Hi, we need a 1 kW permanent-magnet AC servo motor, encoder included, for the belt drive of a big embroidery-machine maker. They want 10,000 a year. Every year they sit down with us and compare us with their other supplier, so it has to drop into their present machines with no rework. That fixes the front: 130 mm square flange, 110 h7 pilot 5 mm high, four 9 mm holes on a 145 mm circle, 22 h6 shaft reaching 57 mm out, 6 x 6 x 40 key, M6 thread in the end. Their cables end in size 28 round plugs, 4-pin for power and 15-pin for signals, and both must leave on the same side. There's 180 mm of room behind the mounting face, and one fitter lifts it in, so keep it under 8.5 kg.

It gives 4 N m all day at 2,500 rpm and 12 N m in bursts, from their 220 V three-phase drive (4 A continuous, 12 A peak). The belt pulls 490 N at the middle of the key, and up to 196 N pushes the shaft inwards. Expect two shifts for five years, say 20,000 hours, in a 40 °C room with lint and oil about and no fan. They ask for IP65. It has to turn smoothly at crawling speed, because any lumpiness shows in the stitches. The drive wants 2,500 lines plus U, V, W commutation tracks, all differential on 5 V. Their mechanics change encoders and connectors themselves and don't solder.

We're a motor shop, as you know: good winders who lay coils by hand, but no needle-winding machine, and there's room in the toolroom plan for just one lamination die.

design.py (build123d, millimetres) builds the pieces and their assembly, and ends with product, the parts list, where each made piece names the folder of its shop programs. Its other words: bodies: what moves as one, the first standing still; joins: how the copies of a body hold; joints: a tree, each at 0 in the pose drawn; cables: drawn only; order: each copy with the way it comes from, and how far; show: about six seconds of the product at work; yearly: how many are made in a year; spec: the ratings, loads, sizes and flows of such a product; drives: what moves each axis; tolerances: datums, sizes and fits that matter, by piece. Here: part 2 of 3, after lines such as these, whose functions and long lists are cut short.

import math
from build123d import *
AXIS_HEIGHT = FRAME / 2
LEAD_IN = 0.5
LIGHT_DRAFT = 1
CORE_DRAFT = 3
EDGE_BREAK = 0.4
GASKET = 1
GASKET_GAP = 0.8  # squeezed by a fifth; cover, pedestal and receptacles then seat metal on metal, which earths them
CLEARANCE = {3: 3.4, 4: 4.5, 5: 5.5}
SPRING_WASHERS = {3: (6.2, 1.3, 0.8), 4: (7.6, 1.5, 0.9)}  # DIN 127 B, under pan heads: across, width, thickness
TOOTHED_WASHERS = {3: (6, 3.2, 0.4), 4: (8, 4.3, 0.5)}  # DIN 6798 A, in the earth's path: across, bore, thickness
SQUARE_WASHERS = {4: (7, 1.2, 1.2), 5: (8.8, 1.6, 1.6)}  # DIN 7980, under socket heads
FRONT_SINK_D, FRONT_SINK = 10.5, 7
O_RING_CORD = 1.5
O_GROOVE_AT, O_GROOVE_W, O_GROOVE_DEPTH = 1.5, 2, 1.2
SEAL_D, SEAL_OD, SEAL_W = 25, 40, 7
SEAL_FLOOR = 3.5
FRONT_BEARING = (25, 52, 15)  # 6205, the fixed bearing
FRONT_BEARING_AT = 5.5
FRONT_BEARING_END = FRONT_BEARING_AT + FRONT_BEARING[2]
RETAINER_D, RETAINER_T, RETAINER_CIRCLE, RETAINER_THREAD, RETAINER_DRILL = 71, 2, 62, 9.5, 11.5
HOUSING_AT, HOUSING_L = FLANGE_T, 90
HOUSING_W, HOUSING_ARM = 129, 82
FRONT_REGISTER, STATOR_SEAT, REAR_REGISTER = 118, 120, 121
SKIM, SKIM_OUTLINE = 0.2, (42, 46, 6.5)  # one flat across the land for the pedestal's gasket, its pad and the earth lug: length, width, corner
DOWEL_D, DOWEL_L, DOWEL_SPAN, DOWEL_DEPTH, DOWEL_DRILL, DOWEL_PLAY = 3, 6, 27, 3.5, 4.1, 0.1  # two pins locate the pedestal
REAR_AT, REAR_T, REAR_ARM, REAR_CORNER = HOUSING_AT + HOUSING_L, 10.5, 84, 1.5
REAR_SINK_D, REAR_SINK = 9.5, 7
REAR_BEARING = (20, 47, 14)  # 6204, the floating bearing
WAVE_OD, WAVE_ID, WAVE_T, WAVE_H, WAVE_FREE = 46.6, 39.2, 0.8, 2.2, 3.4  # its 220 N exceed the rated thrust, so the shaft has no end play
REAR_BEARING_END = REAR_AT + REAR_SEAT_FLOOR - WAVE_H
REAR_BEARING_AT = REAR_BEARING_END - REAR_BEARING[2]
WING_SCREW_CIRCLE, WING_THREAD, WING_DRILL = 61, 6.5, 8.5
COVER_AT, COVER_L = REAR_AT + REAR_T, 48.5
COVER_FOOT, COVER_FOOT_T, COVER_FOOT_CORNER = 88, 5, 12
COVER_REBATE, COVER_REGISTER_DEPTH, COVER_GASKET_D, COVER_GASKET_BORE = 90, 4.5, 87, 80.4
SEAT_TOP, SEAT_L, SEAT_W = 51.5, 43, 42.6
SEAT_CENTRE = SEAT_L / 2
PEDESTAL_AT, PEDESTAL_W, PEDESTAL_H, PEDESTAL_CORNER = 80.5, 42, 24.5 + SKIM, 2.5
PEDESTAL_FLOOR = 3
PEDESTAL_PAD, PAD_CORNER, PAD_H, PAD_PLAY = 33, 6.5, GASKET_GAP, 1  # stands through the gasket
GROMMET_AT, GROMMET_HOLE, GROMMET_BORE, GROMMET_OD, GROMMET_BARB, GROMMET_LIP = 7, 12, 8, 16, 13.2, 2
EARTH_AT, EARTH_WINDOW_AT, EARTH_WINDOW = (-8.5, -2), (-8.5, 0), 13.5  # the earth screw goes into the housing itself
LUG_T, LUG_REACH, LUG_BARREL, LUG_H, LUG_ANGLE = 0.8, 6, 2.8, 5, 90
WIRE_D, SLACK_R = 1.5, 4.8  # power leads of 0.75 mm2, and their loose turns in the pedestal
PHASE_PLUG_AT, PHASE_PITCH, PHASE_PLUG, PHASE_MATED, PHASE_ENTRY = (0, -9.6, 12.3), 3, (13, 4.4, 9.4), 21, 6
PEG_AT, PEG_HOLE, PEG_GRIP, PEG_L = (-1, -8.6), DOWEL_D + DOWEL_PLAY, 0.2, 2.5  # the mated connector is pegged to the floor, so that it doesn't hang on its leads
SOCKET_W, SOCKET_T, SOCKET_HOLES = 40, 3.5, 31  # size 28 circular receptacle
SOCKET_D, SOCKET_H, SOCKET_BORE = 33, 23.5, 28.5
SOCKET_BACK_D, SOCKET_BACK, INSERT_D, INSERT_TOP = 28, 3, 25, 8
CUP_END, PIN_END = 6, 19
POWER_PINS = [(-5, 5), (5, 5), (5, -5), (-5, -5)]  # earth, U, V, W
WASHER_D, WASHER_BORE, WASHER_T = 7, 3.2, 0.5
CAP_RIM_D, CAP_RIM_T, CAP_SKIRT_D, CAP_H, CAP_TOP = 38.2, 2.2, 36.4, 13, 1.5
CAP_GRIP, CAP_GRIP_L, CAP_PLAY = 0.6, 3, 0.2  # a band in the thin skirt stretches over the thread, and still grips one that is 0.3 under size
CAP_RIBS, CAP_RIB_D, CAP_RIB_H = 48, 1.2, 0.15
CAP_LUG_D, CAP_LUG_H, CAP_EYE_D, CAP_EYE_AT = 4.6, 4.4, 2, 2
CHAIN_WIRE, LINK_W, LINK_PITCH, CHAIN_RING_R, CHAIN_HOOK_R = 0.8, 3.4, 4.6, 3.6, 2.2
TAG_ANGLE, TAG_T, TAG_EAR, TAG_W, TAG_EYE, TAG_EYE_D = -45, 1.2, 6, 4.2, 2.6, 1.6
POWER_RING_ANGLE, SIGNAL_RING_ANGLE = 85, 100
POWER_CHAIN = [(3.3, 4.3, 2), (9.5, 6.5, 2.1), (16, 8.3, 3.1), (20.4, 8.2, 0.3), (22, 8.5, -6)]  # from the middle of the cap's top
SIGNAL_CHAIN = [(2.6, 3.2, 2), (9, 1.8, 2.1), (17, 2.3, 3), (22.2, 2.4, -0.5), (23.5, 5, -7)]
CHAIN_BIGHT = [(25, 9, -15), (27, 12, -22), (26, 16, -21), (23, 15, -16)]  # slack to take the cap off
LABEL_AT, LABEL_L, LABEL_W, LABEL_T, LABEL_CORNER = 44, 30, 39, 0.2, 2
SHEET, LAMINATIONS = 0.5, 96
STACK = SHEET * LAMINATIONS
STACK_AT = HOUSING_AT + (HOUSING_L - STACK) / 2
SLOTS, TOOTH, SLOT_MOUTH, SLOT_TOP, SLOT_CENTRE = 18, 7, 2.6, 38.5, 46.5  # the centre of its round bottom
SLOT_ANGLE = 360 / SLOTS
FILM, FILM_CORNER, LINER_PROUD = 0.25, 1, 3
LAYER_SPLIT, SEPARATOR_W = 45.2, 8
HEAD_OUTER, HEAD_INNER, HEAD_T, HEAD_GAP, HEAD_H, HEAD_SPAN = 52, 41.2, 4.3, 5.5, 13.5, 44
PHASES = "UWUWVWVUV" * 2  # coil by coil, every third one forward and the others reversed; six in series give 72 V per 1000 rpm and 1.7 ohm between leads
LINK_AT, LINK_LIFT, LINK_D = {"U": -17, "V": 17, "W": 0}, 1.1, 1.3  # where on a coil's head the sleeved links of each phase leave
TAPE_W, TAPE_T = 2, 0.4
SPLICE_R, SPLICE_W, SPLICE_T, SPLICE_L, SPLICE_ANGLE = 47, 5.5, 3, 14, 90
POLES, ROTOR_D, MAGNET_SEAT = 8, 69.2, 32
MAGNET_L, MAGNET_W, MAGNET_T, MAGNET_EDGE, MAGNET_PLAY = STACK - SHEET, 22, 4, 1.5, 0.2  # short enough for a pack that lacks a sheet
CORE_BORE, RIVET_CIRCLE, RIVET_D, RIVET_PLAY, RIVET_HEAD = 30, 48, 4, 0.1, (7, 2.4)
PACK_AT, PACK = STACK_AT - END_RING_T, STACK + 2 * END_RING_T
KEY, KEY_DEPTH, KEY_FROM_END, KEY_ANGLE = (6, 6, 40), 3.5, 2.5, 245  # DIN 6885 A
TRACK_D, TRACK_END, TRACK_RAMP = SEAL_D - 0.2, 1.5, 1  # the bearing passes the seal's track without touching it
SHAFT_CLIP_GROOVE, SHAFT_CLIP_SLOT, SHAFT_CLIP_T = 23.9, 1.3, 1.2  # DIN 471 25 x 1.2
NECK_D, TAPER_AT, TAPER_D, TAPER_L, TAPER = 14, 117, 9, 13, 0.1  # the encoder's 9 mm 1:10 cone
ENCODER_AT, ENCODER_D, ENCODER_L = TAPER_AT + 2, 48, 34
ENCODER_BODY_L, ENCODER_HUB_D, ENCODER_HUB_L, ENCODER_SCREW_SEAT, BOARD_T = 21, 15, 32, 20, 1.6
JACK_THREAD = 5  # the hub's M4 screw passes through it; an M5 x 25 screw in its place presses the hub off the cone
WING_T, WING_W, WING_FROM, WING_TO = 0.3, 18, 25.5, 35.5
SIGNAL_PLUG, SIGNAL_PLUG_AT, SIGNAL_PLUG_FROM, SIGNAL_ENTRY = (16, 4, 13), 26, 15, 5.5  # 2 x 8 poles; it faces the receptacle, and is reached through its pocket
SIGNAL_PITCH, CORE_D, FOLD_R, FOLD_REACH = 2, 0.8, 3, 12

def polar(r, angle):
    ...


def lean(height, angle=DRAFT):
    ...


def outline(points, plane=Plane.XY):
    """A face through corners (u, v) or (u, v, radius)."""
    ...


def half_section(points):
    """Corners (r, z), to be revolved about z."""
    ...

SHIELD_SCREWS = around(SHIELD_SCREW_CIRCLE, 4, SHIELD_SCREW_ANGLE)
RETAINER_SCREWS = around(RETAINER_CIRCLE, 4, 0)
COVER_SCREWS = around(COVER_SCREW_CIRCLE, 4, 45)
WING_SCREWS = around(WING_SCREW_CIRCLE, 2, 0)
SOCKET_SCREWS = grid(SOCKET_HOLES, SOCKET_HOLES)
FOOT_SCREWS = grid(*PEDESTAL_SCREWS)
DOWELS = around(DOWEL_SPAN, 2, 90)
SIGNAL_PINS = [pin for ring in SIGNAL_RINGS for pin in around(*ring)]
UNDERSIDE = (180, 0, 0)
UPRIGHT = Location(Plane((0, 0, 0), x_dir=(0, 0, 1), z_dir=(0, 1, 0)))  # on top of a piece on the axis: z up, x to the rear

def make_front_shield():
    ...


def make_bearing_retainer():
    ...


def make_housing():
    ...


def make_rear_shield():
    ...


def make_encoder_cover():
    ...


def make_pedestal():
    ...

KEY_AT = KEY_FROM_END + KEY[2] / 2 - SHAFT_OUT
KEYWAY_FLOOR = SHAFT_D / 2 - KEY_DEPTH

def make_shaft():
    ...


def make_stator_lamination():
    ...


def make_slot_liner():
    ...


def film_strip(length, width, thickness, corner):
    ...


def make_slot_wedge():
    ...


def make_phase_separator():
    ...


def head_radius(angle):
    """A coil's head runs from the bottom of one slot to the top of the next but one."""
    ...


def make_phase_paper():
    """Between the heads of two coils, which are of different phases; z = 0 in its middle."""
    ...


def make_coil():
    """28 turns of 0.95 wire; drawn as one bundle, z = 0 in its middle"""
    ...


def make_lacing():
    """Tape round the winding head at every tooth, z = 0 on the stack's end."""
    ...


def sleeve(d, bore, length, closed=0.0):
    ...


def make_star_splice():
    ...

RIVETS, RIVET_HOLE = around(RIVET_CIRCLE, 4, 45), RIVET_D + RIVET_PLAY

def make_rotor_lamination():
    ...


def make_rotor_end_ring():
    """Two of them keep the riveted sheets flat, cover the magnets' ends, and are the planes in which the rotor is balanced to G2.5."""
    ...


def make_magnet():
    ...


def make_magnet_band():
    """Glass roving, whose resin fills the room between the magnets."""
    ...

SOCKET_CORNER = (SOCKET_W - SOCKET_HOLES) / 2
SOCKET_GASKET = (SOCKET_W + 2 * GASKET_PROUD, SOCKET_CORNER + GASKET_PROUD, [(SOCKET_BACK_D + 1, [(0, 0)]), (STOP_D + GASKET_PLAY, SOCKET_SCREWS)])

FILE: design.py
PEDESTAL_GASKET, PEDESTAL_WINDOW = (PEDESTAL_W - 1, PEDESTAL_W - 1, PEDESTAL_CORNER), (PEDESTAL_PAD + PAD_PLAY, PEDESTAL_PAD + PAD_PLAY, PAD_CORNER)


def make_receptacle_gasket():
    width, corner, holes = SOCKET_GASKET
    with BuildPart() as sheet:
        with BuildSketch():
            RectangleRounded(width, width, corner)
            for d, centres in holes:
                with Locations(*centres):
                    Circle(d / 2, mode=Mode.SUBTRACT)
        extrude(amount=GASKET)
    return sheet.part


def make_pedestal_gasket():
    with BuildPart() as frame:
        with BuildSketch():
            RectangleRounded(*PEDESTAL_GASKET)
            RectangleRounded(*PEDESTAL_WINDOW, mode=Mode.SUBTRACT)
        extrude(amount=GASKET)
    return frame.part


def make_cover_gasket():
    return sleeve(COVER_GASKET_D, COVER_GASKET_BORE, GASKET)


def make_rating_label():
    return film_strip(LABEL_L, LABEL_W, LABEL_T, LABEL_CORNER)


def make_dust_cap():
    """z = 0 on its top; the chain's ring passes through the lug along y."""
    rim, skirt, grip, lug = CAP_RIM_D / 2, CAP_SKIRT_D / 2, (SOCKET_D - CAP_GRIP) / 2, CAP_LUG_D / 2
    shell, band = (SOCKET_D + CAP_PLAY) / 2, -CAP_TOP - CAP_GRIP_L
    with BuildPart() as cap:
        revolve(half_section([
            (0, CAP_LUG_H), (lug - lean(CAP_LUG_H, CORE_DRAFT), CAP_LUG_H, 1), (lug, 0, LEAD_IN), (rim, 0), (rim, -CAP_RIM_T), (skirt, -CAP_RIM_T, 0.3), (skirt - lean(CAP_H - CAP_RIM_T, LIGHT_DRAFT), -CAP_H),
            (shell + LEAD_IN, -CAP_H), (shell + 0.1, 0.7 - CAP_H), (shell, band - 1.5), (grip, band), (grip, -CAP_TOP, LEAD_IN), (0, -CAP_TOP)]), Axis.Z)
        with BuildSketch():
            with PolarLocations(rim + CAP_RIB_H - CAP_RIB_D / 2, CAP_RIBS):
                Circle(CAP_RIB_D / 2)
        extrude(amount=-CAP_RIM_T)
        with Locations(Location((0, 0, CAP_EYE_AT), (90, 0, 0))):
            Cylinder(CAP_EYE_D / 2, 2 * CAP_LUG_D, mode=Mode.SUBTRACT)
    return cap.part


# ================================================================ bought parts
def socket_screw(d, length):
    """ISO 4762."""
    head, key = {4: (7, 3), 5: (8.5, 4)}[d]
    with BuildPart() as screw:
        revolve(half_section([(0, -length), (0.38 * d, -length), (d / 2, 0.12 * d - length), (d / 2, 0), (head / 2, 0), (head / 2, 0.9 * d), (0.45 * head, d), (0, d)]), Axis.Z)
        with BuildSketch(Plane.XY.offset(d)):
            RegularPolygon(key / 2, 6, major_radius=False)
        extrude(amount=-0.55 * d, mode=Mode.SUBTRACT)
    return screw.part


def pan_screw(d, length):
    """ISO 7045."""
    head, high = {3: (5.6, 2.4), 4: (8, 3.1)}[d]
    with BuildPart() as screw:
        revolve(half_section([(0, -length), (0.38 * d, -length), (d / 2, 0.12 * d - length), (d / 2, 0), (head / 2, 0), (head / 2, high, 0.55 * high), (0, high)]), Axis.Z)
        with BuildSketch(Plane.XY.offset(high)):
            Rectangle(0.55 * head, 0.22 * d)
            Rectangle(0.22 * d, 0.55 * head)
        extrude(amount=-0.6 * high, mode=Mode.SUBTRACT)
    return screw.part


def make_washer():
    return sleeve(WASHER_D, WASHER_BORE, WASHER_T)


def spring_washer(across, width, thickness):
    """Pressed flat."""
    with BuildPart() as washer:
        add(sleeve(across, across - 2 * width, thickness))
        with Locations(Location((across / 2, 0, thickness / 2), (30, 0, 0))):
            Box(across / 2, 0.3, 4 * thickness, mode=Mode.SUBTRACT)
    return washer.part


def toothed_washer(across, bore, thickness):
    """Pressed flat."""
    with BuildPart() as washer:
        add(sleeve(across, bore, thickness))
        with PolarLocations(across / 2, 10):
            Box((across - bore) / 2, 0.3, 4 * thickness, mode=Mode.SUBTRACT)
    return washer.part


def make_rotor_rivet():
    """As set; its grip runs from z = 0 down."""
    r, head, high = RIVET_D / 2, RIVET_HEAD[0] / 2, RIVET_HEAD[1]
    ball = (head**2 + high**2) / (2 * high)
    with BuildPart() as rivet:
        with BuildSketch(Plane.XZ):
            with BuildLine():
                Polyline((head, 0), (r, 0), (r, -PACK), (head, -PACK))
                RadiusArc((head, -PACK), (0, -PACK - high), ball)
                Line((0, -PACK - high), (0, high))
                RadiusArc((0, high), (head, 0), ball)
            make_face()
        revolve(axis=Axis.Z)
    return rivet.part


def make_pedestal_dowel():
    """ISO 2338."""
    with BuildPart() as pin:
        Cylinder(DOWEL_D / 2, DOWEL_L, align=(Align.CENTER, Align.CENTER, Align.MIN))
        chamfer(pin.edges().filter_by(GeomType.CIRCLE), 0.1 * DOWEL_D)
    return pin.part


def parallel_key(width, height, length):
    with BuildPart() as key:
        with BuildSketch():
            SlotOverall(length, width)
        extrude(amount=height)
        chamfer(key.edges().group_by(Axis.Z)[0] + key.edges().group_by(Axis.Z)[-1], 0.3)
    return key.part


def bearing_inner(bore, outside, width):
    r, land, c = bore / 2, bore / 2 + 0.16 * (outside - bore), 0.6
    with BuildPart() as ring:
        revolve(half_section([(r + c, 0), (land, 0), (land, width), (r + c, width), (r, width - c), (r, c)]), Axis.Z)
        with Locations((0, 0, width / 2)):
            Torus((bore + outside) / 4, 0.145 * (outside - bore) + 0.02, mode=Mode.SUBTRACT)
    return ring.part


def bearing_outer(bore, outside, width):
    """The outer ring with its two seals; the balls are one ring"""
    r, land, lip, c = outside / 2, outside / 2 - 0.16 * (outside - bore), bore / 2 + 0.16 * (outside - bore) + 0.05, 0.6
    with BuildPart() as ring:
        revolve(half_section([
            (land, 0), (r - c, 0), (r, c), (r, width - c), (r - c, width), (land, width), (land, width - 0.4), (lip, width - 0.4), (lip, width - 1.6), (land, width - 1.6),
            (land, 1.6), (lip, 1.6), (lip, 0.4), (land, 0.4)]), Axis.Z)
        with Locations((0, 0, width / 2)):
            Torus((bore + outside) / 4, 0.145 * (outside - bore))
    return ring.part


def o_ring(register):
    with BuildPart() as ring:
        Torus((register - O_RING_CORD) / 2, O_RING_CORD / 2)
    return ring.part


def make_shaft_seal():
    """Type A, as it sits on its track: the air side on z = 0, the spring side at +z."""
    r, h, w = TRACK_D / 2, (SEAL_OD - TRACK_D) / 2, SEAL_W
    case = [(0.93, 0), (1, 0.1), (1, 0.9), (0.93, 1), (0.76, 1), (0.72, 0.95), (0.72, 0.28)]
    lip = [(0.3, 0.28), (0.25, 0.42), (0.3, 0.56), (0.3, 0.76), (0.36, 0.8), (0.36, 0.88), (0.3, 0.95), (0.23, 0.95), (0, 0.72), (0.205, 0.28), (0.22, 0)]
    with BuildPart() as seal:
        revolve(half_section([*[(r + a * h, b * w) for a, b in case], *[(r + a * w, b * w) for a, b in lip]]), Axis.Z)
        with Locations((0, 0, 0.66 * w)):
            Torus(r + 0.34 * w, 0.07 * w)
    return seal.part


def make_wave_washer():
    wave = (WAVE_H - WAVE_T) / 2
    rims = [Edge.make_spline([(*polar(d / 2, a), wave + wave * math.cos(math.radians(3 * a))) for a in range(0, 360, 10)], periodic=True) for d in (WAVE_ID, WAVE_OD)]
    with BuildPart() as washer:
        extrude(Face.make_surface_from_curves(*rims), amount=WAVE_T, dir=(0, 0, 1))
    return washer.part


def shaft_circlip(groove_d, thickness, lug, back):
    inner, hole, wide, gap = groove_d / 2, 2, 4, 4.2
    across = (gap + wide) / 2
    with BuildPart() as ring:
        with BuildSketch() as flat:
            with Locations((0, 0.2 * back)):
                Circle(inner + 0.8 * back)
            with Locations((-across, -0.6 * inner), (across, -0.6 * inner)):
                Rectangle(wide, inner + lug, align=(Align.CENTER, Align.MAX))
            Circle(inner + lug, mode=Mode.INTERSECT)
            Circle(inner, mode=Mode.SUBTRACT)
            Rectangle(gap, inner + 2 * lug, align=(Align.CENTER, Align.MAX), mode=Mode.SUBTRACT)
            fillet(flat.vertices(), 0.15 * back)
            down = math.sqrt((inner + lug - hole) ** 2 - across**2)
            with Locations((-across, -down), (across, -down)):
                Circle(hole / 2, mode=Mode.SUBTRACT)
        extrude(amount=thickness)
    return ring.part


def make_grommet():
    bore, hole, lip, f, t = GROMMET_BORE / 2, GROMMET_HOLE / 2, GROMMET_OD / 2, GROMMET_LIP, PEDESTAL_FLOOR
    with BuildPart() as grommet:
        revolve(half_section([(bore, -f, 0.4), (hole - LEAD_IN, -f), (GROMMET_BARB / 2, 0), (hole, 0), (hole, t), (lip, t, 0.8), (lip, t + f, 0.8), (bore, t + f, 0.4)]), Axis.Z)
    return grommet.part


def make_earth_lug():
    """Its barrel is bent upright."""
    with BuildPart() as lug:
        with BuildSketch():
            Circle(4)
            Rectangle(LUG_REACH, LUG_BARREL - 0.6, align=(Align.MIN, Align.CENTER))
            Circle(4.3 / 2, mode=Mode.SUBTRACT)
        extrude(amount=LUG_T)
        with Locations((LUG_REACH, 0)):
            add(sleeve(LUG_BARREL, WIRE_D + 0.1, LUG_H, 2 * LUG_T))
    return lug.part


PHASE_POLES = [k * PHASE_PITCH for k in (-1, 0, 1)]


def phase_pole_holes(x):
    with BuildPart() as holes:
        with Locations(*[Location((x, 0, z), (0, 90, 0)) for z in PHASE_POLES]):
            Cylinder(WIRE_D / 2 + 0.1, 6)
    return holes.part


def phase_plug_body():
    """A rib on one flank keys it."""
    length, thick, high = PHASE_PLUG
    with BuildPart() as body:
        with Locations((PHASE_MATED / 2, 0)):
            Box(length, thick, high, align=(Align.MAX, Align.CENTER, Align.CENTER))
        with Locations((PHASE_MATED / 2, thick / 2, PHASE_PITCH)):
            Box(length, 1, 1.2, align=(Align.MAX, Align.CENTER, Align.CENTER))
    return body.part


def make_phase_plug():
    """On the stator's leads, which leave it toward +x; its latch lies over the socket's flank."""
    end, flank, mouth = PHASE_MATED / 2, -PHASE_PLUG[1] / 2, PHASE_MATED / 2 - PHASE_PLUG[0] + PHASE_ENTRY
    latch = [(end - 3, 0), (end - 3, -2.6), (mouth - 5, -2.6), (mouth - 3.5, -1.1), (mouth - 3, -1.1), (mouth - 3, -1.8), (end - 4.5, -1.8), (end - 4.5, 0)]
    with BuildPart() as plug:
        add(phase_plug_body())
        extrude(outline([(x, flank + y) for x, y in latch]), amount=PHASE_PITCH / 2, both=True)
        add(phase_pole_holes(end), mode=Mode.SUBTRACT)
    return plug.part


def make_phase_socket():
    """On the receptacle's leads, which leave it toward -x."""
    (length, thick, high), end = PHASE_PLUG, -PHASE_MATED / 2
    mouth, peg, foot = PHASE_MATED / 2 - length + PHASE_ENTRY, (PEG_HOLE + PEG_GRIP) / 2, PHASE_PLUG_AT[2] - PEDESTAL_FLOOR
    with BuildPart() as socket:
        with Locations(Vector(*PEG_AT, PEDESTAL_FLOOR) - PHASE_PLUG_AT):
            Cylinder(peg + LEAD_IN, foot, align=(Align.CENTER, Align.CENTER, Align.MIN))
            Cylinder(peg, PEG_L, align=(Align.CENTER, Align.CENTER, Align.MAX))
        chamfer(socket.edges().group_by(Axis.Z)[0], EDGE_BREAK)
        with Locations((end, 0)):
            Box(mouth - end, thick + 2, high + 2, align=(Align.MIN, Align.CENTER, Align.CENTER))
        with Locations((mouth - 3, -thick / 2 - 1)):
            Box(1.5, 1.4, PHASE_PITCH, align=(Align.MIN, Align.CENTER, Align.CENTER))
        add([phase_plug_body(), phase_pole_holes(end)], mode=Mode.SUBTRACT)
    return socket.part


def make_receptacle_shell():
    """z = 0 under the flange; the thread for the plug's coupling ring is plain"""
    r, bore, back, neck = SOCKET_D / 2, SOCKET_BORE / 2, SOCKET_BACK_D / 2, SOCKET_T + 5.5
    with BuildPart() as shell:
        with BuildSketch():
            RectangleRounded(SOCKET_W, SOCKET_W, SOCKET_CORNER)
            Circle(back, mode=Mode.SUBTRACT)
        extrude(amount=SOCKET_T)
        chamfer(shell.faces().sort_by(Axis.Z)[-1].outer_wire().edges(), 0.4)
        revolve(half_section([
            (INSERT_D / 2, -SOCKET_BACK), (back, -SOCKET_BACK), (back, SOCKET_T), (r + 1.2, SOCKET_T), (r, SOCKET_T + 0.5, 0.8), (r, neck), (r - 0.8, neck), (r - 0.8, neck + 2), (r, neck + 2.8),
            (r, SOCKET_H - LEAD_IN), (r - LEAD_IN, SOCKET_H), (bore, SOCKET_H), (bore, INSERT_TOP), (INSERT_D / 2, INSERT_TOP)]), Axis.Z)
        # the key that clocks the plug
        with Locations((-bore, 0, INSERT_TOP)):
            Box(2.6, 2.5, SOCKET_H - INSERT_TOP - 2, align=(Align.CENTER, Align.CENTER, Align.MIN))
        with Locations(*SOCKET_SCREWS):
            Hole(CLEARANCE[3] / 2)
    return shell.part


def receptacle_insert(pins, d):
    with BuildPart() as insert:
        with BuildSketch(Plane.XY.offset(-SOCKET_BACK)):
            Circle(INSERT_D / 2)
            with Locations(*pins):
                Circle(d / 2, mode=Mode.SUBTRACT)
        extrude(amount=SOCKET_BACK + INSERT_TOP)
    return insert.part


def contact(d):
    """A pin with a solder cup."""
    r = d / 2
    with BuildPart() as pin:
        revolve(half_section([(0, PIN_END), (r, PIN_END, 0.8 * r), (r, -SOCKET_BACK), (r + 0.3, -SOCKET_BACK), (r + 0.3, -CUP_END), (0.7 * r, -CUP_END), (0.7 * r, 2 - CUP_END), (0, 2 - CUP_END)]), Axis.Z)
    return pin.part


CAP_AT = SOCKET_H + CAP_TOP


TAG_AT = SOCKET_T + TOOTHED_WASHERS[3][2]  # on a toothed washer, which bites through the shell's paint
TAG = Pos(*SOCKET_SCREWS[0], TAG_AT) * Rot(0, 0, TAG_ANGLE)


def make_chain_tag():
    """An eye under the far rear screw of a receptacle."""
    with BuildPart() as tag:
        with BuildSketch():
            Circle(WASHER_D / 2)
            Rectangle(TAG_EAR, TAG_W, align=(Align.MIN, Align.CENTER))
            Circle(WASHER_BORE / 2, mode=Mode.SUBTRACT)
        extrude(amount=TAG_T)
        with BuildSketch(Plane.YZ.offset(TAG_EAR)):
            Rectangle(TAG_W, TAG_EYE, align=(Align.CENTER, Align.MIN))
            with Locations((0, TAG_EYE)):
                Circle(TAG_W / 2)
                Circle(TAG_EYE_D / 2, mode=Mode.SUBTRACT)
        extrude(amount=-TAG_T)
    return tag.part


def cap_chain(ring_angle, way):
    """A ring in the cap's lug, links, and a ring in the tag's eye; z = 0 on the cap's top."""
    r, wire = (LINK_W - CHAIN_WIRE) / 2, CHAIN_WIRE / 2
    hook = Pos(0, 0, -CAP_AT) * TAG * Pos(TAG_EAR - TAG_T / 2, 0, TAG_EYE + CHAIN_HOOK_R)
    with BuildPart() as ring:
        with Locations((*polar(CHAIN_RING_R - 0.4, ring_angle), CAP_EYE_AT)):
            Torus(CHAIN_RING_R, wire)
        with Locations(hook * Rot(90, 0, 0)):
            Torus(CHAIN_HOOK_R, wire)
    straight = (LINK_PITCH + 2 * CHAIN_WIRE) / 2 - r
    with BuildPart() as link:
        with BuildLine(Plane.XZ):
            Line((-r, 0), (-r, straight))
            ThreePointArc((-r, straight), (0, straight + r), (r, straight))
            Line((r, straight), (r, -straight))
            ThreePointArc((r, -straight), (0, -straight - r), (-r, -straight))
            Line((-r, -straight), (-r, 0))
        with BuildSketch():
            with Locations((-r, 0)):
                Circle(wire)
        sweep()
    run = Edge.make_spline([*way, *CHAIN_BIGHT, (hook * Pos(0, 0, CHAIN_HOOK_R - wire)).position])
    count = math.ceil(run.length / LINK_PITCH)
    joints = [run @ (k / count) for k in range(count + 1)]
    lying = [Plane((a + b) / 2, x_dir=(b - a).cross(Vector(a.X, a.Y, max(a.Z, 0) * 20)), z_dir=b - a) for a, b in zip(joints, joints[1:])]
    links = [plane.location * Rot(0, 0, 55 - 90 * (k % 2)) * link.part.solid() for k, plane in enumerate(lying)]
    return Part([*ring.part.solids(), *links])


PLUG_IN_ENCODER = Pos(0, SIGNAL_PLUG_FROM, SIGNAL_PLUG_AT) * UPRIGHT  # the plug's tip
PLUG_POLES = [[(row * SIGNAL_PITCH / 2, (k - 3.5) * SIGNAL_PITCH) for row in (1, -1)] for k in range(8)]


def make_encoder_body():
    """With its two bearings and its light source; z = 0 on its front face."""
    r, bore = ENCODER_D / 2, ENCODER_HUB_D / 2 + 0.03
    with BuildPart() as body:
        revolve(half_section([(bore, 0), (r - 1, 0), (r - 1, 4), (r, 4), (r, 12), (r - 1, 12), (r - 1, ENCODER_BODY_L), (r - 3, ENCODER_BODY_L), (r - 3, 14), (bore, 14)]), Axis.Z)
        with Locations((0, -17, 14)):
            Cylinder(2.4, 2, align=(Align.CENTER, Align.CENTER, Align.MIN))
    return body.part


def make_encoder_hub():
    """With the grating disc; z = 0 at the mouth of its cone."""
    r, cone, disc = ENCODER_HUB_D / 2, TAPER_L + 1, ENCODER_AT - TAPER_AT + 17.5
    with BuildPart() as hub:
        revolve(half_section([
            (TAPER_D / 2, 0), (r + 1.5, 0), (r + 1.5, 1.5), (r, 1.5), (r, disc - 3.4), (r + 4, disc - 3.4), (r + 4, disc), (20, disc), (20, disc + 1), (r - 1, disc + 1), (r - 1, ENCODER_HUB_L),
            (4, ENCODER_HUB_L), (4, ENCODER_SCREW_SEAT), (JACK_THREAD / 2, ENCODER_SCREW_SEAT), (JACK_THREAD / 2, cone), ((TAPER_D - TAPER * cone) / 2, cone)]), Axis.Z)
    return hub.part


def make_encoder_board():
    """Ring board: the reader underneath; two line drivers, a comparator and capacitors on top."""
    bottom = (Align.CENTER, Align.CENTER, Align.MIN)
    with BuildPart() as board:
        add(sleeve(ENCODER_D - 2.4, ENCODER_HUB_D + 1, BOARD_T))
        with Locations((0, -16, -1.5)):
            Box(7, 6, 1.5, align=bottom)
        for angle, size in ((20, (6, 10, 1.7)), (-35, (6, 10, 1.7)), (225, (6, 9, 1.7)), *[(a, (3.2, 1.6, 1.2)) for a in (150, 160, 170, 185, 195, 260, 270, 280, 290)]):
            with Locations(Rot(0, 0, angle) * Pos(16, 0, BOARD_T)):
                Box(*size, align=bottom)
    return board.part


def make_encoder_shell():
    r, start = ENCODER_D / 2, 12
    with BuildPart() as shell:
        revolve(half_section([(r - 1, start), (r, start), (r, ENCODER_L, 1.5), (5, ENCODER_L), (5, ENCODER_L - 1.2), (r - 1, ENCODER_L - 1.2)]), Axis.Z)
        with Locations(PLUG_IN_ENCODER):
            Box(SIGNAL_PLUG[1] + 3, SIGNAL_PLUG[0] + 3, SIGNAL_PLUG[2], align=(Align.CENTER, Align.CENTER, Align.MIN), mode=Mode.SUBTRACT)
    return shell.part


def make_encoder_spring():
    """Two slotted wings keep the body from turning, and let it be phased to the magnets; z = 0 under the wings."""
    rise = ENCODER_AT - REAR_AT - REAR_T
    with BuildPart() as spring:
        with BuildSketch(Plane.XY.offset(rise - WING_T)):
            Circle(ENCODER_D / 2 - 3)
            Rectangle(2 * WING_FROM, WING_W)
            Circle(ENCODER_HUB_D / 2 + 3, mode=Mode.SUBTRACT)
        extrude(amount=WING_T)
        with BuildSketch():
            with GridLocations(2 * WING_FROM, 0, 2, 1):
                Rectangle(WING_T, WING_W)
        extrude(amount=rise)
        with BuildSketch():
            Rectangle(2 * WING_TO, WING_W)
            Circle(WING_TO, mode=Mode.INTERSECT)
            Rectangle(2 * WING_FROM, WING_W, mode=Mode.SUBTRACT)
            for side in (0, 180):
                SlotArc(Edge.make_three_point_arc(*[polar(WING_SCREW_CIRCLE / 2, side + a) for a in (-9, 0, 9)]), CLEARANCE[3], mode=Mode.SUBTRACT)
        extrude(amount=WING_T)
    return spring.part


def make_encoder_plug():
    """z = 0 at its tip. A rib keys it, and a barb on the same flank locks it."""
    (wide, thick, long), bottom = SIGNAL_PLUG, (Align.CENTER, Align.CENTER, Align.MIN)
    with BuildPart() as plug:
        Box(thick, wide, long, align=bottom)
        with Locations((thick / 2, 0.4 * wide)):
            Box(1, 1.2, long, align=bottom)
        extrude(outline([(thick / 2, 1.5), (thick / 2 + 0.4, 3), (thick / 2, 3.4)], Plane.XZ), amount=1.5, both=True)
        with Locations(*[(*pole, long) for column in PLUG_POLES for pole in column]):
            Hole(CORE_D / 2 + 0.2, depth=3)
    return plug.part


def make_encoder_socket():
    """It lies on the board; z = 0 at the plug's tip."""
    wide, thick, _ = SIGNAL_PLUG
    under = SIGNAL_PLUG_AT - ENCODER_BODY_L - BOARD_T
    with BuildPart() as socket:
        with Locations((-under, 0, -1.5)):
            Box(under + thick / 2 + 0.8, wide + 2, SIGNAL_ENTRY + 1.5, align=(Align.MIN, Align.CENTER, Align.MIN))
        Box(thick, wide, SIGNAL_ENTRY, align=(Align.CENTER, Align.CENTER, Align.MIN), mode=Mode.SUBTRACT)
        # slot for the rib; window for the barb
        with Locations((thick / 2, 0.4 * wide)):
            Box(2, 1.4, SIGNAL_ENTRY, align=(Align.CENTER, Align.CENTER, Align.MIN), mode=Mode.SUBTRACT)
        with Locations((thick / 2, 0, 1.2)):
            Box(2, 3.4, 2.2, align=(Align.CENTER, Align.CENTER, Align.MIN), mode=Mode.SUBTRACT)
    return socket.part


# ================================================================ places
MOTOR = Location(Plane((0, 0, AXIS_HEIGHT), x_dir=(0, 1, 0), z_dir=(1, 0, 0)))


def at(z, turn=0.0):
    """On the axis, z behind the mounting face."""
    return MOTOR * Pos(0, 0, z) * Rot(0, 0, turn)


def lying_at(radius):
    """Flat across a radius: x along the axis, z outward."""
    return Location(Plane((radius, 0, 0), x_dir=(0, 0, 1), z_dir=(1, 0, 0)))


FLIP = Rot(*UNDERSIDE)
STACK_MIDDLE, STACK_END = STACK_AT + STACK / 2, STACK_AT + STACK
SLOT_TURNS = [90 + (k + 0.5) * SLOT_ANGLE for k in range(SLOTS)]
MAGNET_TURNS = [KEY_ANGLE + k * 360 / POLES for k in range(POLES)]
TOP = AXIS_HEIGHT + HOUSING_W / 2
PEDESTAL = Pos(PEDESTAL_AT, 0, TOP - SKIM)
POWER = PEDESTAL * Pos(0, 0, PEDESTAL_H + GASKET_GAP)
SIGNAL = Pos(COVER_AT + SEAT_CENTRE, 0, AXIS_HEIGHT + SEAT_TOP + GASKET_GAP)
IN_GAP, UNDER = Pos(0, 0, (GASKET_GAP - GASKET) / 2), Pos(0, 0, -GASKET_GAP)
LUG = PEDESTAL * Pos(*EARTH_AT, TOOTHED_WASHERS[4][2]) * Rot(0, 0, LUG_ANGLE)
PHASE_CONNECTOR, ENCODER_PLUG = PEDESTAL * Pos(*PHASE_PLUG_AT), at(ENCODER_AT) * PLUG_IN_ENCODER
SPLICE = at(STACK_END + HEAD_H + TAPE_T + SPLICE_T / 2, SPLICE_ANGLE) * Pos(SPLICE_R, SPLICE_L / 2, 0) * Rot(90, 0, 0)
PAPER_AT = (HEAD_GAP + HEAD_H) / 2
O_RING_AT = O_GROOVE_AT + O_GROOVE_W / 2
# where a spring washer lies, with its screw on top of it
FRONT_SEATS = [at(FRONT_SINK) * Pos(*p) * FLIP for p in SHIELD_SCREWS]
REAR_SEATS = [at(REAR_AT + REAR_T - REAR_SINK) * Pos(*p) for p in SHIELD_SCREWS]
RETAINER_SEATS = [at(FRONT_BEARING_END + RETAINER_T) * Pos(*p) for p in RETAINER_SCREWS]
COVER_SEATS = [at(COVER_AT + COVER_FOOT_T) * Pos(*p) for p in COVER_SCREWS]
WING_SEATS = [at(REAR_AT + REAR_T + WING_T + WASHER_T) * Pos(*p) for p in WING_SCREWS]
PEDESTAL_SEATS = [PEDESTAL * Pos(*p, PEDESTAL_FLOOR) for p in FOOT_SCREWS]
EARTH_SEAT, HUB_SEAT = LUG * Pos(0, 0, LUG_T) * Rot(0, 0, 90), at(TAPER_AT + ENCODER_SCREW_SEAT)


def over(washer_sizes):
    return Pos(0, 0, washer_sizes[2])


if __name__ == "__main__":
    stator_lamination, rotor_lamination, coil, lacing = make_stator_lamination(), make_rotor_lamination(), make_coil(), make_lacing()
    liner, wedge, separator, magnet = make_slot_liner(), make_slot_wedge(), make_phase_separator(), make_magnet()
    paper, end_ring, rivet, dowel = make_phase_paper(), make_rotor_end_ring(), make_rotor_rivet(), make_pedestal_dowel()
    shell, cap, receptacle_gasket, washer = make_receptacle_shell(), make_dust_cap(), make_receptacle_gasket(), make_washer()
    power_pin, signal_pin = contact(2.5), contact(1.5)
    front_screw, rear_screw, cover_screw, retainer_screw = socket_screw(5, 20), socket_screw(5, 16), pan_screw(4, 12), pan_screw(4, 10)
    receptacle_screw, pedestal_screw, wing_screw = pan_screw(3, 10), pan_screw(3, 8), pan_screw(3, 6)
    m3_washer, m4_washer, m5_washer = spring_washer(*SPRING_WASHERS[3]), spring_washer(*SPRING_WASHERS[4]), spring_washer(*SQUARE_WASHERS[5])
    shell_washer = toothed_washer(*TOOTHED_WASHERS[3])
    assembly = Compound(children=[
        at(HOUSING_AT) * make_housing(),  # Housing-1
        at(0) * make_front_shield(),  # Front shield-1
        at(REAR_AT) * make_rear_shield(),  # Rear shield-1
        at(COVER_AT) * make_encoder_cover(),  # Encoder cover-1
        PEDESTAL * make_pedestal(),  # Pedestal-1
        Pos(LABEL_AT, 0, TOP) * make_rating_label(),  # Rating label-1
        *[at(STACK_AT + k * SHEET) * stator_lamination for k in range(LAMINATIONS)],  # Stator lamination
        *[at(STACK_AT - LINER_PROUD, turn) * liner for turn in SLOT_TURNS],  # Slot liner
        *[at(STACK_MIDDLE, turn) * lying_at(LAYER_SPLIT) * separator for turn in SLOT_TURNS],  # Phase separator
        *[at(STACK_AT - LINER_PROUD, turn) * wedge for turn in SLOT_TURNS],  # Slot wedge
        *[at(STACK_MIDDLE, turn) * coil for turn, phase in zip(SLOT_TURNS, PHASES) if phase == "U"],  # Stator coil U
        *[at(STACK_MIDDLE, turn) * coil for turn, phase in zip(SLOT_TURNS, PHASES) if phase == "V"],  # Stator coil V
        *[at(STACK_MIDDLE, turn) * coil for turn, phase in zip(SLOT_TURNS, PHASES) if phase == "W"],  # Stator coil W
        *[at(z, turn + SLOT_ANGLE / 2) * paper for turn in SLOT_TURNS for z in (STACK_AT - PAPER_AT, STACK_END + PAPER_AT)],  # Phase paper
        at(STACK_AT, SLOT_TURNS[0]) * FLIP * lacing,  # Lacing tape-1
        at(STACK_END, SLOT_TURNS[0]) * lacing,  # Lacing tape-2
        SPLICE * make_star_splice(),  # Star splice-1
        at(0, KEY_ANGLE) * make_shaft(),  # Shaft-1
        at(KEY_AT, KEY_ANGLE) * lying_at(KEYWAY_FLOOR) * parallel_key(*KEY),  # Output key-1
        *[at(z, KEY_ANGLE) * end_ring for z in (PACK_AT, STACK_END)],  # Rotor end ring
        *[at(PACK_AT + PACK, KEY_ANGLE) * Pos(*p) * rivet for p in RIVETS],  # Rotor rivet
        *[at(STACK_AT + k * SHEET, KEY_ANGLE) * rotor_lamination for k in range(LAMINATIONS)],  # Rotor lamination

        *[at(STACK_MIDDLE - MAGNET_L / 2, turn) * Pos(MAGNET_SEAT, 0) * magnet for turn in MAGNET_TURNS],  # Rotor magnet
        at(STACK_AT, KEY_ANGLE) * make_magnet_band(),  # Magnet band-1
        at(FRONT_BEARING_AT) * bearing_inner(*FRONT_BEARING),  # Front bearing inner ring-1
        at(FRONT_BEARING_AT) * bearing_outer(*FRONT_BEARING),  # Front bearing outer ring-1
        at(REAR_BEARING_AT) * bearing_inner(*REAR_BEARING),  # Rear bearing inner ring-1
        at(REAR_BEARING_AT) * bearing_outer(*REAR_BEARING),  # Rear bearing outer ring-1
        at(FRONT_BEARING_END) * make_bearing_retainer(),  # Bearing retainer-1
        *[seat * over(SPRING_WASHERS[4]) * retainer_screw for seat in RETAINER_SEATS],  # Retainer screw
        at(FRONT_BEARING_AT - SHAFT_CLIP_T) * shaft_circlip(SHAFT_CLIP_GROOVE, SHAFT_CLIP_T, 4.4, 3),  # Shaft circlip-1
        at(REAR_BEARING_END) * make_wave_washer(),  # Wave washer-1
        at(SEAL_FLOOR) * FLIP * make_shaft_seal(),  # Shaft seal-1
        at(HOUSING_AT + O_RING_AT) * o_ring(FRONT_REGISTER),  # Front O-ring-1
        at(REAR_AT - O_RING_AT) * o_ring(REAR_REGISTER),  # Rear O-ring-1
        *[seat * m5_washer for seat in FRONT_SEATS + REAR_SEATS],  # Shield spring washer
        *[seat * over(SQUARE_WASHERS[5]) * front_screw for seat in FRONT_SEATS],  # Front screw
        *[seat * over(SQUARE_WASHERS[5]) * rear_screw for seat in REAR_SEATS],  # Rear screw
        at(ENCODER_AT) * make_encoder_body(),  # Encoder body-1
        at(TAPER_AT) * make_encoder_hub(),  # Encoder hub-1
        at(ENCODER_AT + ENCODER_BODY_L) * make_encoder_board(),  # Encoder board-1
        at(ENCODER_AT) * make_encoder_shell(),  # Encoder shell-1
        at(REAR_AT + REAR_T) * make_encoder_spring(),  # Encoder spring-1
        ENCODER_PLUG * make_encoder_socket(),  # Encoder socket-1
        ENCODER_PLUG * make_encoder_plug(),  # Encoder plug-1
        HUB_SEAT * spring_washer(*SQUARE_WASHERS[4]),  # Hub spring washer-1
        HUB_SEAT * over(SQUARE_WASHERS[4]) * socket_screw(4, 20),  # Encoder hub screw-1
        *[at(REAR_AT + REAR_T + WING_T) * Pos(*p) * washer for p in WING_SCREWS],  # Washer
        *[seat * m3_washer for seat in PEDESTAL_SEATS + WING_SEATS],  # Small spring washer
        *[seat * m4_washer for seat in [*COVER_SEATS, EARTH_SEAT, *RETAINER_SEATS]],  # Spring washer
        *[seat * over(SPRING_WASHERS[3]) * wing_screw for seat in WING_SEATS],  # Encoder wing screw
        at(COVER_AT) * IN_GAP * make_cover_gasket(),  # Cover gasket-1
        *[seat * over(SPRING_WASHERS[4]) * cover_screw for seat in COVER_SEATS],  # Cover screw
        PEDESTAL * IN_GAP * make_pedestal_gasket(),  # Pedestal gasket-1
        *[PEDESTAL * Pos(*p, -DOWEL_DEPTH) * dowel for p in DOWELS],  # Pedestal dowel
        PEDESTAL * Pos(GROMMET_AT, 0) * make_grommet(),  # Lead grommet-1
        *[seat * over(SPRING_WASHERS[3]) * pedestal_screw for seat in PEDESTAL_SEATS],  # Pedestal screw
        PEDESTAL * Pos(*EARTH_AT) * toothed_washer(*TOOTHED_WASHERS[4]),  # Earth washer-1
        LUG * make_earth_lug(),  # Earth lug-1
        EARTH_SEAT * over(SPRING_WASHERS[4]) * pan_screw(4, 6),  # Earth screw-1
        PHASE_CONNECTOR * make_phase_plug(),  # Phase plug-1
        PHASE_CONNECTOR * make_phase_socket(),  # Phase socket-1
        *[place * UNDER * IN_GAP * receptacle_gasket for place in (POWER, SIGNAL)],  # Receptacle gasket
        POWER * shell,  # Power receptacle-1
        POWER * receptacle_insert(POWER_PINS, 2.5),  # Power insert-1
        *[POWER * Pos(*p) * power_pin for p in POWER_PINS],  # Power contact
        SIGNAL * shell,  # Signal receptacle-1
        SIGNAL * receptacle_insert(SIGNAL_PINS, 1.5),  # Signal insert-1
        *[SIGNAL * Pos(*p) * signal_pin for p in SIGNAL_PINS],  # Signal contact
        *[place * Pos(*p, SOCKET_T) * washer for place in (POWER, SIGNAL) for p in SOCKET_SCREWS[1:]],  # Washer
        *[place * Pos(*p, SOCKET_T + WASHER_T if k else TAG_AT + TAG_T) * receptacle_screw for place in (POWER, SIGNAL) for k, p in enumerate(SOCKET_SCREWS)],  # Receptacle screw
        *[place * Pos(*SOCKET_SCREWS[0], SOCKET_T) * shell_washer for place in (POWER, SIGNAL)],  # Shell washer
        *[place * TAG * make_chain_tag() for place in (POWER, SIGNAL)],  # Chain tag
        POWER * Pos(0, 0, CAP_AT) * Rot(0, 0, POWER_RING_ANGLE) * cap,  # Dust cap-1
        SIGNAL * Pos(0, 0, CAP_AT) * Rot(0, 0, SIGNAL_RING_ANGLE) * cap,  # Dust cap-2
        POWER * Pos(0, 0, CAP_AT) * cap_chain(POWER_RING_ANGLE, POWER_CHAIN),  # Power cap chain-1
        SIGNAL * Pos(0, 0, CAP_AT) * cap_chain(SIGNAL_RING_ANGLE, SIGNAL_CHAIN),  # Signal cap chain-1
    ])


# ================================================================ product
def copies(name, count, first=1):
    return [f"{name}-{k}" for k in range(first, first + count)]


def point(place, *p):
    return list((place * Pos(*p)).position)


def heading(place, *d):
    return list((place * Pos(*d)).position - place.position)


def via(place, p, d):
    return ["frame", point(place, *p), heading(place, *d)]


def made(folder, material, finish, **more):
    return {"folder": folder, "material": material, "finish": finish, **more}


def bought(name, material, finish, grams, **more):
    return {"bought": name, "material": material, "finish": finish, "grams": grams, **more}


def cup(receptacle, pin):
    """Where a lead ends, soldered and sleeved on the bench."""
    return via(receptacle, (*pin, 1 - CUP_END), (0, 0, 1))


def half_turn(pole, way):
    """From the middle of the pedestal round into one end of the phase connector: slack to mate it above the rim."""
    end = way * PHASE_MATED / 2
    path = [((end, 2 * SLACK_R), (way, 0)), ((end + way * SLACK_R, SLACK_R), (0, -1)), ((end, 0), (-way, 0)), ((end - 2 * way, 0), (-way, 0))]
    return [((*p, PHASE_POLES[pole]), (*d, 0)) for p, d in path]


def phase_lead(coil, colour, side, pole):
    """From a coil's rear head, up through the housing and the grommet to the plug."""
    along, spot = -0.85 * SLOT_ANGLE, (GROMMET_AT + side[0], side[1])
    start, bend = SLOT_TURNS[coil] + along, PHASE_PLUG_AT[2] + PHASE_POLES[pole] - (PHASE_MATED / 2 - spot[0])
    return {"d": WIRE_D, "finish": colour, "through": [
        via(at(STACK_END + HEAD_GAP + 3 + side[0], start), (head_radius(along) + HEAD_T / 2, 0, 0), (1, 1 if start % 360 < 90 else -1, -0.3)),
        via(PEDESTAL, (*spot, 0), (0, 0, 1)), via(PEDESTAL, (*spot, bend), (0, 0, 1)), *[via(PHASE_CONNECTOR, p, d) for p, d in half_turn(pole, 1)]]}


def phase_tail(colour, pole, pin, *between):
    """From the socket to a pin of the power receptacle."""
    turn = [via(PHASE_CONNECTOR, p, [-v for v in d]) for p, d in half_turn(pole, -1)[::-1]]
    return {"d": WIRE_D, "finish": colour, "through": [*turn, *[via(PEDESTAL, p, d) for p, d in between], cup(POWER, pin)]}


def earth_lead():
    """The longest lead, in loose turns: the receptacle lies aside while its lug is screwed down."""
    turns = [via(PEDESTAL * Pos(0, 10.5, 10.5 + 0.7 * k) * Rot(0, 0, 90 - 90 * k), (SLACK_R, 0, 0), (0, -1, 0.1)) for k in range(7)]
    return {"d": WIRE_D, "finish": "green-yellow plastic", "through": [via(LUG, (LUG_REACH, 0, LUG_H - 2), (0, 0, 1)), *turns, cup(POWER, POWER_PINS[0])]}


def link_angle(coil):
    return SLOT_TURNS[coil] + LINK_AT[PHASES[coil]]


def over_heads(coil, end):
    """Out of a coil's rear head, and round on its phase's radius to just short of an angle."""
    r, z, start = head_radius(LINK_AT[PHASES[coil]]), STACK_END + HEAD_H, link_angle(coil)
    run = range(10, round((end - start) % 360) - 9, 20)
    return [via(at(z, start + 1), (r, 0, 0), (0, 1, 0.5)), *[via(at(z + LINK_LIFT, start + a), (r, 0, 0), (0, 1, 0)) for a in run]]


def coil_link(first, second):
    landing = via(at(STACK_END + HEAD_H, link_angle(second) - 1), (head_radius(LINK_AT[PHASES[second]]), 0, 0), (0, 1, -0.5))
    return {"d": LINK_D, "finish": "white plastic", "through": [*over_heads(first, link_angle(second)), landing]}


def star_lead(coil, side):
    return {"d": LINK_D, "finish": "white plastic", "through": [*over_heads(coil, SPLICE_ANGLE - SLOT_ANGLE / 2), via(SPLICE, (side * LINK_D, 0, SPLICE_L - 2), (0, 0, -1))]}


def signal_core(pin, colour):
    """From the plug to its pin in two folds, which let the receptacle lie aside while the plug goes in."""
    lanes = sorted({round(y, 1) for _, y in SIGNAL_PINS})
    x, y = PLUG_POLES[lanes.index(round(pin[1], 1))][pin[0] < 0]
    top, layer = SIGNAL_PLUG_FROM + SIGNAL_PLUG[2] - SEAT_TOP - GASKET_GAP, x / SIGNAL_PITCH
    low, middle, high = top + FOLD_R + LEAD_IN + layer, top + 3 * FOLD_R + LEAD_IN - layer, top + 5 * FOLD_R + LEAD_IN + layer
    start = ENCODER_AT + SIGNAL_PLUG_AT - COVER_AT - SEAT_CENTRE + x
    path = [((start, y, top - 2), (0, 0, 1)), ((start, y, top), (0, 0, 1)), ((start - low + top, y, low), (-1, 0, 0)), ((-FOLD_REACH, y, low), (-1, 0, 0)),
            ((layer - FOLD_REACH - FOLD_R, y, (low + middle) / 2), (0, 0, 1)), ((-FOLD_REACH, y, middle), (1, 0, 0)), ((FOLD_REACH, pin[1], middle), (1, 0, 0)),
            ((layer + FOLD_REACH + FOLD_R, pin[1], (middle + high) / 2), (0, 0, 1)), ((FOLD_REACH, pin[1], high), (-1, 0, 0))]
    if pin[0] + 2 * FOLD_R < FOLD_REACH:
        path.append(((pin[0] + FOLD_R, pin[1], high), (-1, 0, 0)))
    return {"d": CORE_D, "finish": colour, "through": [*[via(SIGNAL, p, d) for p, d in path], cup(SIGNAL, pin)]}


ENCODER = "incremental encoder 48 x 34, 2500 lines with UVW, line driver, 5 V 0.15 A, cone 9 mm 1:10, hub with M5 jacking thread"
POWER_SOCKET = "circular receptacle YD28, 4 pins, square flange, 500 V 25 A"
SIGNAL_SOCKET = "circular receptacle YD28, 15 pins, square flange, 250 V 5 A"
PHASE_PAIR = "keyed, latching wire-to-wire connector, 3 poles, 3 mm pitch, 600 V 13 A, with mounting peg"
WINDING = "enamelled copper wire 0.95 mm, class B, varnished stator coil of 28 turns, 220 V 4 A"
BLACK = "#1c1b1e paint"
STATOR_STACK, ROTOR_STACK, MAGNETS = copies("Stator lamination", LAMINATIONS), copies("Rotor lamination", LAMINATIONS), copies("Rotor magnet", POLES)
LINERS, WEDGES, SEPARATORS = copies("Slot liner", SLOTS), copies("Slot wedge", SLOTS), copies("Phase separator", SLOTS)
END_RINGS, PAPERS = copies("Rotor end ring", 2), [copies("Phase paper", 2, 2 * k + 1) for k in range(SLOTS)]
COILS = [f"Stator coil {phase}-{PHASES[:k + 1].count(phase)}" for k, phase in enumerate(PHASES)]
SERIES = {phase: [k % SLOTS for k in range(-1, SLOTS - 1) if PHASES[k] == phase] for phase in "UVW"}  # coils from the phase's lead to the star point
FRONT_RINGS, REAR_RINGS = ([f"{end} bearing {ring} ring-1" for ring in ("inner", "outer")] for end in ("Front", "Rear"))
ENCODER_PARTS = [f"Encoder {part}-1" for part in ("body", "hub", "board", "socket", "shell", "spring")]
CORE_COLOURS = ["grey", "red", "black", "green", "white", "yellow", "#1d6b35", "#bbbbbb", "#b89b12", "brown", "#777777", "orange", "#5a3a1c", "blue", "#b8600f"]
REAR, FRONT, ABOVE, BELOW = [1, 0, 0], [-1, 0, 0], [0, 0, 1], [0, 0, -1]
TO_KEY = heading(at(0, KEY_ANGLE), 1, 0, 0)


def put(names, way=None, travel=None, **more):
    return {"put": [names] if isinstance(names, str) else names, **({"from": way, "travel": travel} if way else {}), **more}


def lay_coil(k):
    """Its wires go through two slot mouths; a separator is tucked in over its lower side, and paper beside its heads."""
    return [put(COILS[k], in_place="threaded"), put([SEPARATORS[k - 1], *PAPERS[k - 1]], in_place="threaded")]


product = {
    "name": "AC servo motor, 130 mm flange, 1 kW",
    "yearly": 10000,
    "pieces": {
        "Housing": made("housing", "aluminium 6063-T6", "#1c1b1e anodised"),
        "Front shield": made("front_shield", "aluminium A380", BLACK),  # mounting face and pilot are masked and stay bright
        "Rear shield": made("rear_shield", "aluminium A380", BLACK),
        "Encoder cover": made("encoder_cover", "aluminium A380", BLACK),
        "Pedestal": made("pedestal", "aluminium A380", BLACK),
        "Shaft": made("shaft", "steel C45", "bright steel"),
        "Stator lamination": made("stator_lamination", "electrical steel M400-50A", "steel"),
        "Rotor lamination": made("rotor_lamination", "electrical steel M400-50A", "steel"),
        "Rotor end ring": made("rotor_end_ring", "aluminium 5052-H32", "aluminium"),
        "Bearing retainer": made("bearing_retainer", "structural steel S355", "zinc steel"),
        "Slot liner": made("slot_liner", "PET", "#e9e4cf plastic"),
        "Slot wedge": made("slot_wedge", "PET", "#e9e4cf plastic", flexible=True),
        "Phase separator": made("phase_separator", "PET", "#e9e4cf plastic", flexible=True),
        "Cover gasket": made("cover_gasket", "rubber NBR", "black rubber"),
        "Pedestal gasket": made("pedestal_gasket", "rubber NBR", "black rubber"),
        "Receptacle gasket": made("receptacle_gasket", "rubber NBR", "black rubber"),
        "Rating label": made("rating_label", "PET", "#d9d9dc plastic"),
        "Dust cap": made("dust_cap", "LDPE", "#d8d4c4 plastic", flexible=True),
        **{f"Stator coil {phase}": bought(WINDING, "copper", "copper", 39) for phase in "UVW"},  # the wire is bought, the maker winds it on a former
        "Phase paper": bought("polyester phase insulation tape 8 x 0.25, class B, cut from the roll", "polyester", "#e9e4cf plastic", 0.07, flexible=True),
        "Lacing tape": bought("polyester lacing tape 2 x 0.4", "polyester", "white fabric", 1.2, flexible=True),
        "Star splice": bought("closed-end crimp splice 2.5 mm2 in a glass-braid sleeve", "copper", "#e9e4cf plastic", 0.8),
        "Rotor magnet": bought("loaf magnet NdFeB N38SH 47.5 x 22 x 4, nickel-plated", "neodymium", "nickel", 24.9),
        "Magnet band": bought("glass-fibre banding tape, epoxy pre-impregnated", "glass fibre epoxy", "#b9b77f plastic", 16),
        "Output key": bought("parallel key DIN6885 A 6 x 6 x 40, steel C45", "steel C45", "bright steel", 10.9),
        "Rotor rivet": {"bought": f"RIVET {RIVET_D}x{PACK:g}"},
        "Front bearing inner ring": {"bought": "BEARING 6205"},
        "Front bearing outer ring": {"bought": "BEARING 6205"},
        "Rear bearing inner ring": {"bought": "BEARING 6204"},
        "Rear bearing outer ring": {"bought": "BEARING 6204"},
        "Shaft circlip": bought("shaft circlip DIN 471 25 x 1.2, groove 23.9 x 1.3", "spring steel", "blackened spring steel", 1.838),
        "Pedestal dowel": {"bought": "ISO2338 3x6"},
        "Wave washer": bought(f"wave spring washer for bearing 6204, 46.6 x 39.2 x 0.8, {WAVE_FREE} mm free, 220 N at {WAVE_H} mm", "spring steel", "bright steel", 3.1, flexible=True),
        "Shaft seal": bought("rotary shaft seal 25 x 40 x 7, type A, nbr", "rubber", "black rubber", 11.8),
        "Front O-ring": {"bought": "ORING 115x1.5"},
        "Rear O-ring": {"bought": "ORING 118x1.5"},
        "Lead grommet": bought("push-in rubber grommet for a 12 mm hole, bore 8, 3 mm panel", "rubber", "black rubber", 0.8, flexible=True),
        "Encoder body": bought(ENCODER, "aluminium", "aluminium", 72),
        "Encoder hub": bought(ENCODER, "stainless steel", "bright steel", 42),
        "Encoder board": bought(ENCODER, "FR4", "#1f7a3a plastic", 9),
        "Encoder socket": bought(ENCODER, "PA6", "white plastic", 0.8),
        "Encoder shell": bought(ENCODER, "PBT", "black plastic", 8),
        "Encoder spring": bought(ENCODER, "stainless spring steel 301", "bright steel", 4),
        "Encoder plug": bought("keyed, locking crimp plug, 2 x 8 poles, 2 mm pitch, 250 V 3 A", "PA6", "white plastic", 1),
        "Phase plug": bought(PHASE_PAIR, "PA6", "black plastic", 1),
        "Phase socket": bought(PHASE_PAIR, "PA6", "black plastic", 1.2),
        "Power receptacle": bought(POWER_SOCKET, "zinc", "#2a282b paint", 55),
        "Power insert": bought(POWER_SOCKET, "PBT", "black plastic", 8),
        "Power contact": bought(POWER_SOCKET, "brass", "brass", 1),
        "Signal receptacle": bought(SIGNAL_SOCKET, "zinc", "#2a282b paint", 55),
        "Signal insert": bought(SIGNAL_SOCKET, "PBT", "black plastic", 8),
        "Signal contact": bought(SIGNAL_SOCKET, "brass", "brass", 0.4),
        "Earth lug": bought("bare ring terminal 1 mm2, M4, bent 90 degrees", "copper", "tin", 0.4),
        "Earth washer": bought("serrated lock washer M4, DIN 6798 A, 4.3 x 8 x 0.5", "spring steel", "zinc steel", 0.13),
        "Shell washer": bought("serrated lock washer M3, DIN 6798 A, 3.2 x 6 x 0.4", "spring steel", "zinc steel", 0.06),
        "Spring washer": bought("spring lock washer M4, DIN 127 B, 4.1 x 7.6 x 0.9", "zinc steel", "zinc steel", 0.186),
        "Small spring washer": bought("spring lock washer M3, DIN 127 B, 3.1 x 6.2 x 0.8", "zinc steel", "zinc steel", 0.114),
        "Hub spring washer": bought("spring lock washer M4, DIN 7980, square section, 4.1 x 7 x 1.2", "zinc steel", "zinc steel", 0.188),
        "Shield spring washer": bought("spring lock washer M5, DIN 7980, square section, 5.1 x 8.8 x 1.6", "zinc steel", "zinc steel", 0.42),
        "Power cap chain": bought("cap chain of 0.8 wire with end rings, 70 long", "mild steel", "nickel", 0.9),
        "Signal cap chain": bought("cap chain of 0.8 wire with end rings, 75 long", "mild steel", "nickel", 1),
        "Chain tag": bought("eye tag M3 for a cap chain", "mild steel", "nickel", 0.5),
        # all screws but those of the earth's path are also set with thread lock
        "Front screw": {"bought": "ISO4762 M5x20", "finish": "zinc steel"},
        "Rear screw": {"bought": "ISO4762 M5x16", "finish": "zinc steel"},
        "Encoder hub screw": {"bought": "ISO4762 M4x20"},
        "Encoder wing screw": {"bought": "ISO7045 M3x6"},
        "Cover screw": {"bought": "ISO7045 M4x12", "finish": "zinc steel"},
        "Pedestal screw": {"bought": "ISO7045 M3x8"},
        "Earth screw": {"bought": "ISO7045 M4x6"},
        "Retainer screw": {"bought": "ISO7045 M4x10"},
        "Receptacle screw": {"bought": "ISO7045 M3x10", "finish": "zinc steel"},
        "Washer": {"bought": "ISO7089 M3", "finish": "zinc steel"},
    },
    "bodies": {
        "frame": [],
        "rotor": ["Shaft-1", "Output key-1", *END_RINGS, *copies("Rotor rivet", len(RIVETS)), *ROTOR_STACK, *MAGNETS, "Magnet band-1", FRONT_RINGS[0], REAR_RINGS[0], "Shaft circlip-1",
                  "Encoder hub-1", "Hub spring washer-1", "Encoder hub screw-1"],
    },
    "joins": [
        *[[a, b, "weld"] for a, b in zip(STATOR_STACK, STATOR_STACK[1:])],
        *[[sheet, "Housing-1", "press"] for sheet in STATOR_STACK],
        *[[pin, "Housing-1", "press"] for pin in copies("Pedestal dowel", 2)],
        *[[sheet, "Shaft-1", "press"] for sheet in ROTOR_STACK],
        # the varnish bonds the winding and its insulation
        *[[coil, LINERS[k - 1], "glue"] for k, coil in enumerate(COILS)],
        *[[coil, SEPARATORS[k - 1], "glue"] for k, coil in enumerate(COILS)],
        *[[coil, WEDGES[(k + 1) % SLOTS], "glue"] for k, coil in enumerate(COILS)],
        *[[coil, paper, "glue"] for coil, pair in zip(COILS, PAPERS) for paper in pair],
        *[[liner, STATOR_STACK[0], "glue"] for liner in LINERS],
        *[[tape, COILS[0], "tie"] for tape in copies("Lacing tape", 2)],  # round every coil
        ["Star splice-1", "Lacing tape-2", "glue"],  # laced down with the links, then varnished
        *[[magnet, ROTOR_STACK[LAMINATIONS // 2], "glue"] for magnet in MAGNETS],  # bonded along the whole core
        *[[magnet, "Magnet band-1", "glue"] for magnet in MAGNETS],
        *[[part, "Shaft-1", "press"] for part in ("Output key-1", FRONT_RINGS[0], REAR_RINGS[0])],
        ["Shaft seal-1", "Front shield-1", "press"],
        ["Shaft circlip-1", "Shaft-1", "snap"],
        ["Encoder plug-1", "Encoder socket-1", "snap"],
        ["Pedestal gasket-1", "Pedestal-1", "glue"],  # self-adhesive
        ["Lead grommet-1", "Pedestal-1", "snap"],
        ["Phase socket-1", "Pedestal-1", "press"],
        ["Rating label-1", "Housing-1", "glue"],
        # the caps are pushed on, and pulled off by hand for the plugs
        ["Dust cap-1", "Power receptacle-1", "press"],
        ["Dust cap-2", "Signal receptacle-1", "press"],
        ["Power cap chain-1", "Dust cap-1", "linked"],
        ["Signal cap chain-1", "Dust cap-2", "linked"],
        ["Power cap chain-1", "Chain tag-1", "linked"],
        ["Signal cap chain-1", "Chain tag-2", "linked"],
    ],
    "joints": [{"name": "shaft", "type": "hinge", "on": "frame", "moves": "rotor", "at": [0, 0, AXIS_HEIGHT], "axis": FRONT}],
    "drives": [{"joint": "shaft", "by": [COILS[0], MAGNETS[0]], "rated": 4, "peak": 12, "speed": 2500 * 6, "brake": False}],
    # Rails, both from the separate servo drive, which has the fuse and the overload trip and takes the machine's stop button:
    #   three phases, 220 V, 4 A rated and 12 A peak: power receptacle pins 2, 3, 4 -> red, yellow, blue tails -> keyed 13 A connector -> six coils each of U, V, W -> star splice
    #   earth, with no plug in its way: pin 1 -> lug -> housing; on from there over bare joint faces to shields, cover and pedestal, and by pads, screw and toothed washer to each shell
    #   5 V, 0.15 A: signal receptacle pins 2 and 3 -> keyed plug -> encoder; A, B, Z return on pins 4 to 9, U, V, W on 10 to 15, its frame is pin 1
    "cables": [
        phase_lead(SERIES["U"][0], "red plastic", (-1.1, 1.7), 2),
        phase_lead(SERIES["V"][0], "yellow plastic", (-2.4, 0), 1),
        phase_lead(SERIES["W"][0], "blue plastic", (-1.1, -1.2), 0),
        phase_tail("red plastic", 2, POWER_PINS[1], ((-1, 2.2, 15.3), (1, 0.4, 0))),
        phase_tail("yellow plastic", 1, POWER_PINS[2], ((0.5, -2, 13), (1, -0.5, 0.3))),
        phase_tail("blue plastic", 0, POWER_PINS[3]),
        earth_lead(),
        *[coil_link(a, b) for coils in SERIES.values() for a, b in zip(coils, coils[1:])],
        *[star_lead(SERIES[phase][-1], side) for phase, side in (("U", 1), ("W", 0), ("V", -1))],
        *[signal_core(pin, f"{colour} plastic") for pin, colour in zip(SIGNAL_PINS, CORE_COLOURS)],
    ],
    "order": [
        put("Housing-1"),
        {"group": "stator", "steps": [
            put(STATOR_STACK[0]), *[put(sheet, REAR, 5) for sheet in STATOR_STACK[1:]],
            # a lap winding, laid by hand coil by coil; the upper sides of the first two stay lifted until the last two lie under them
            put(LINERS, REAR, 60), *[step for k in range(SLOTS)[::-1] for step in lay_coil(k)], put(WEDGES, in_place="threaded"),
            put(copies("Lacing tape", 2), in_place="tied"), put("Star splice-1", REAR, 10)]},
        put("@stator", REAR, 90), put(copies("Pedestal dowel", 2), ABOVE, 10),
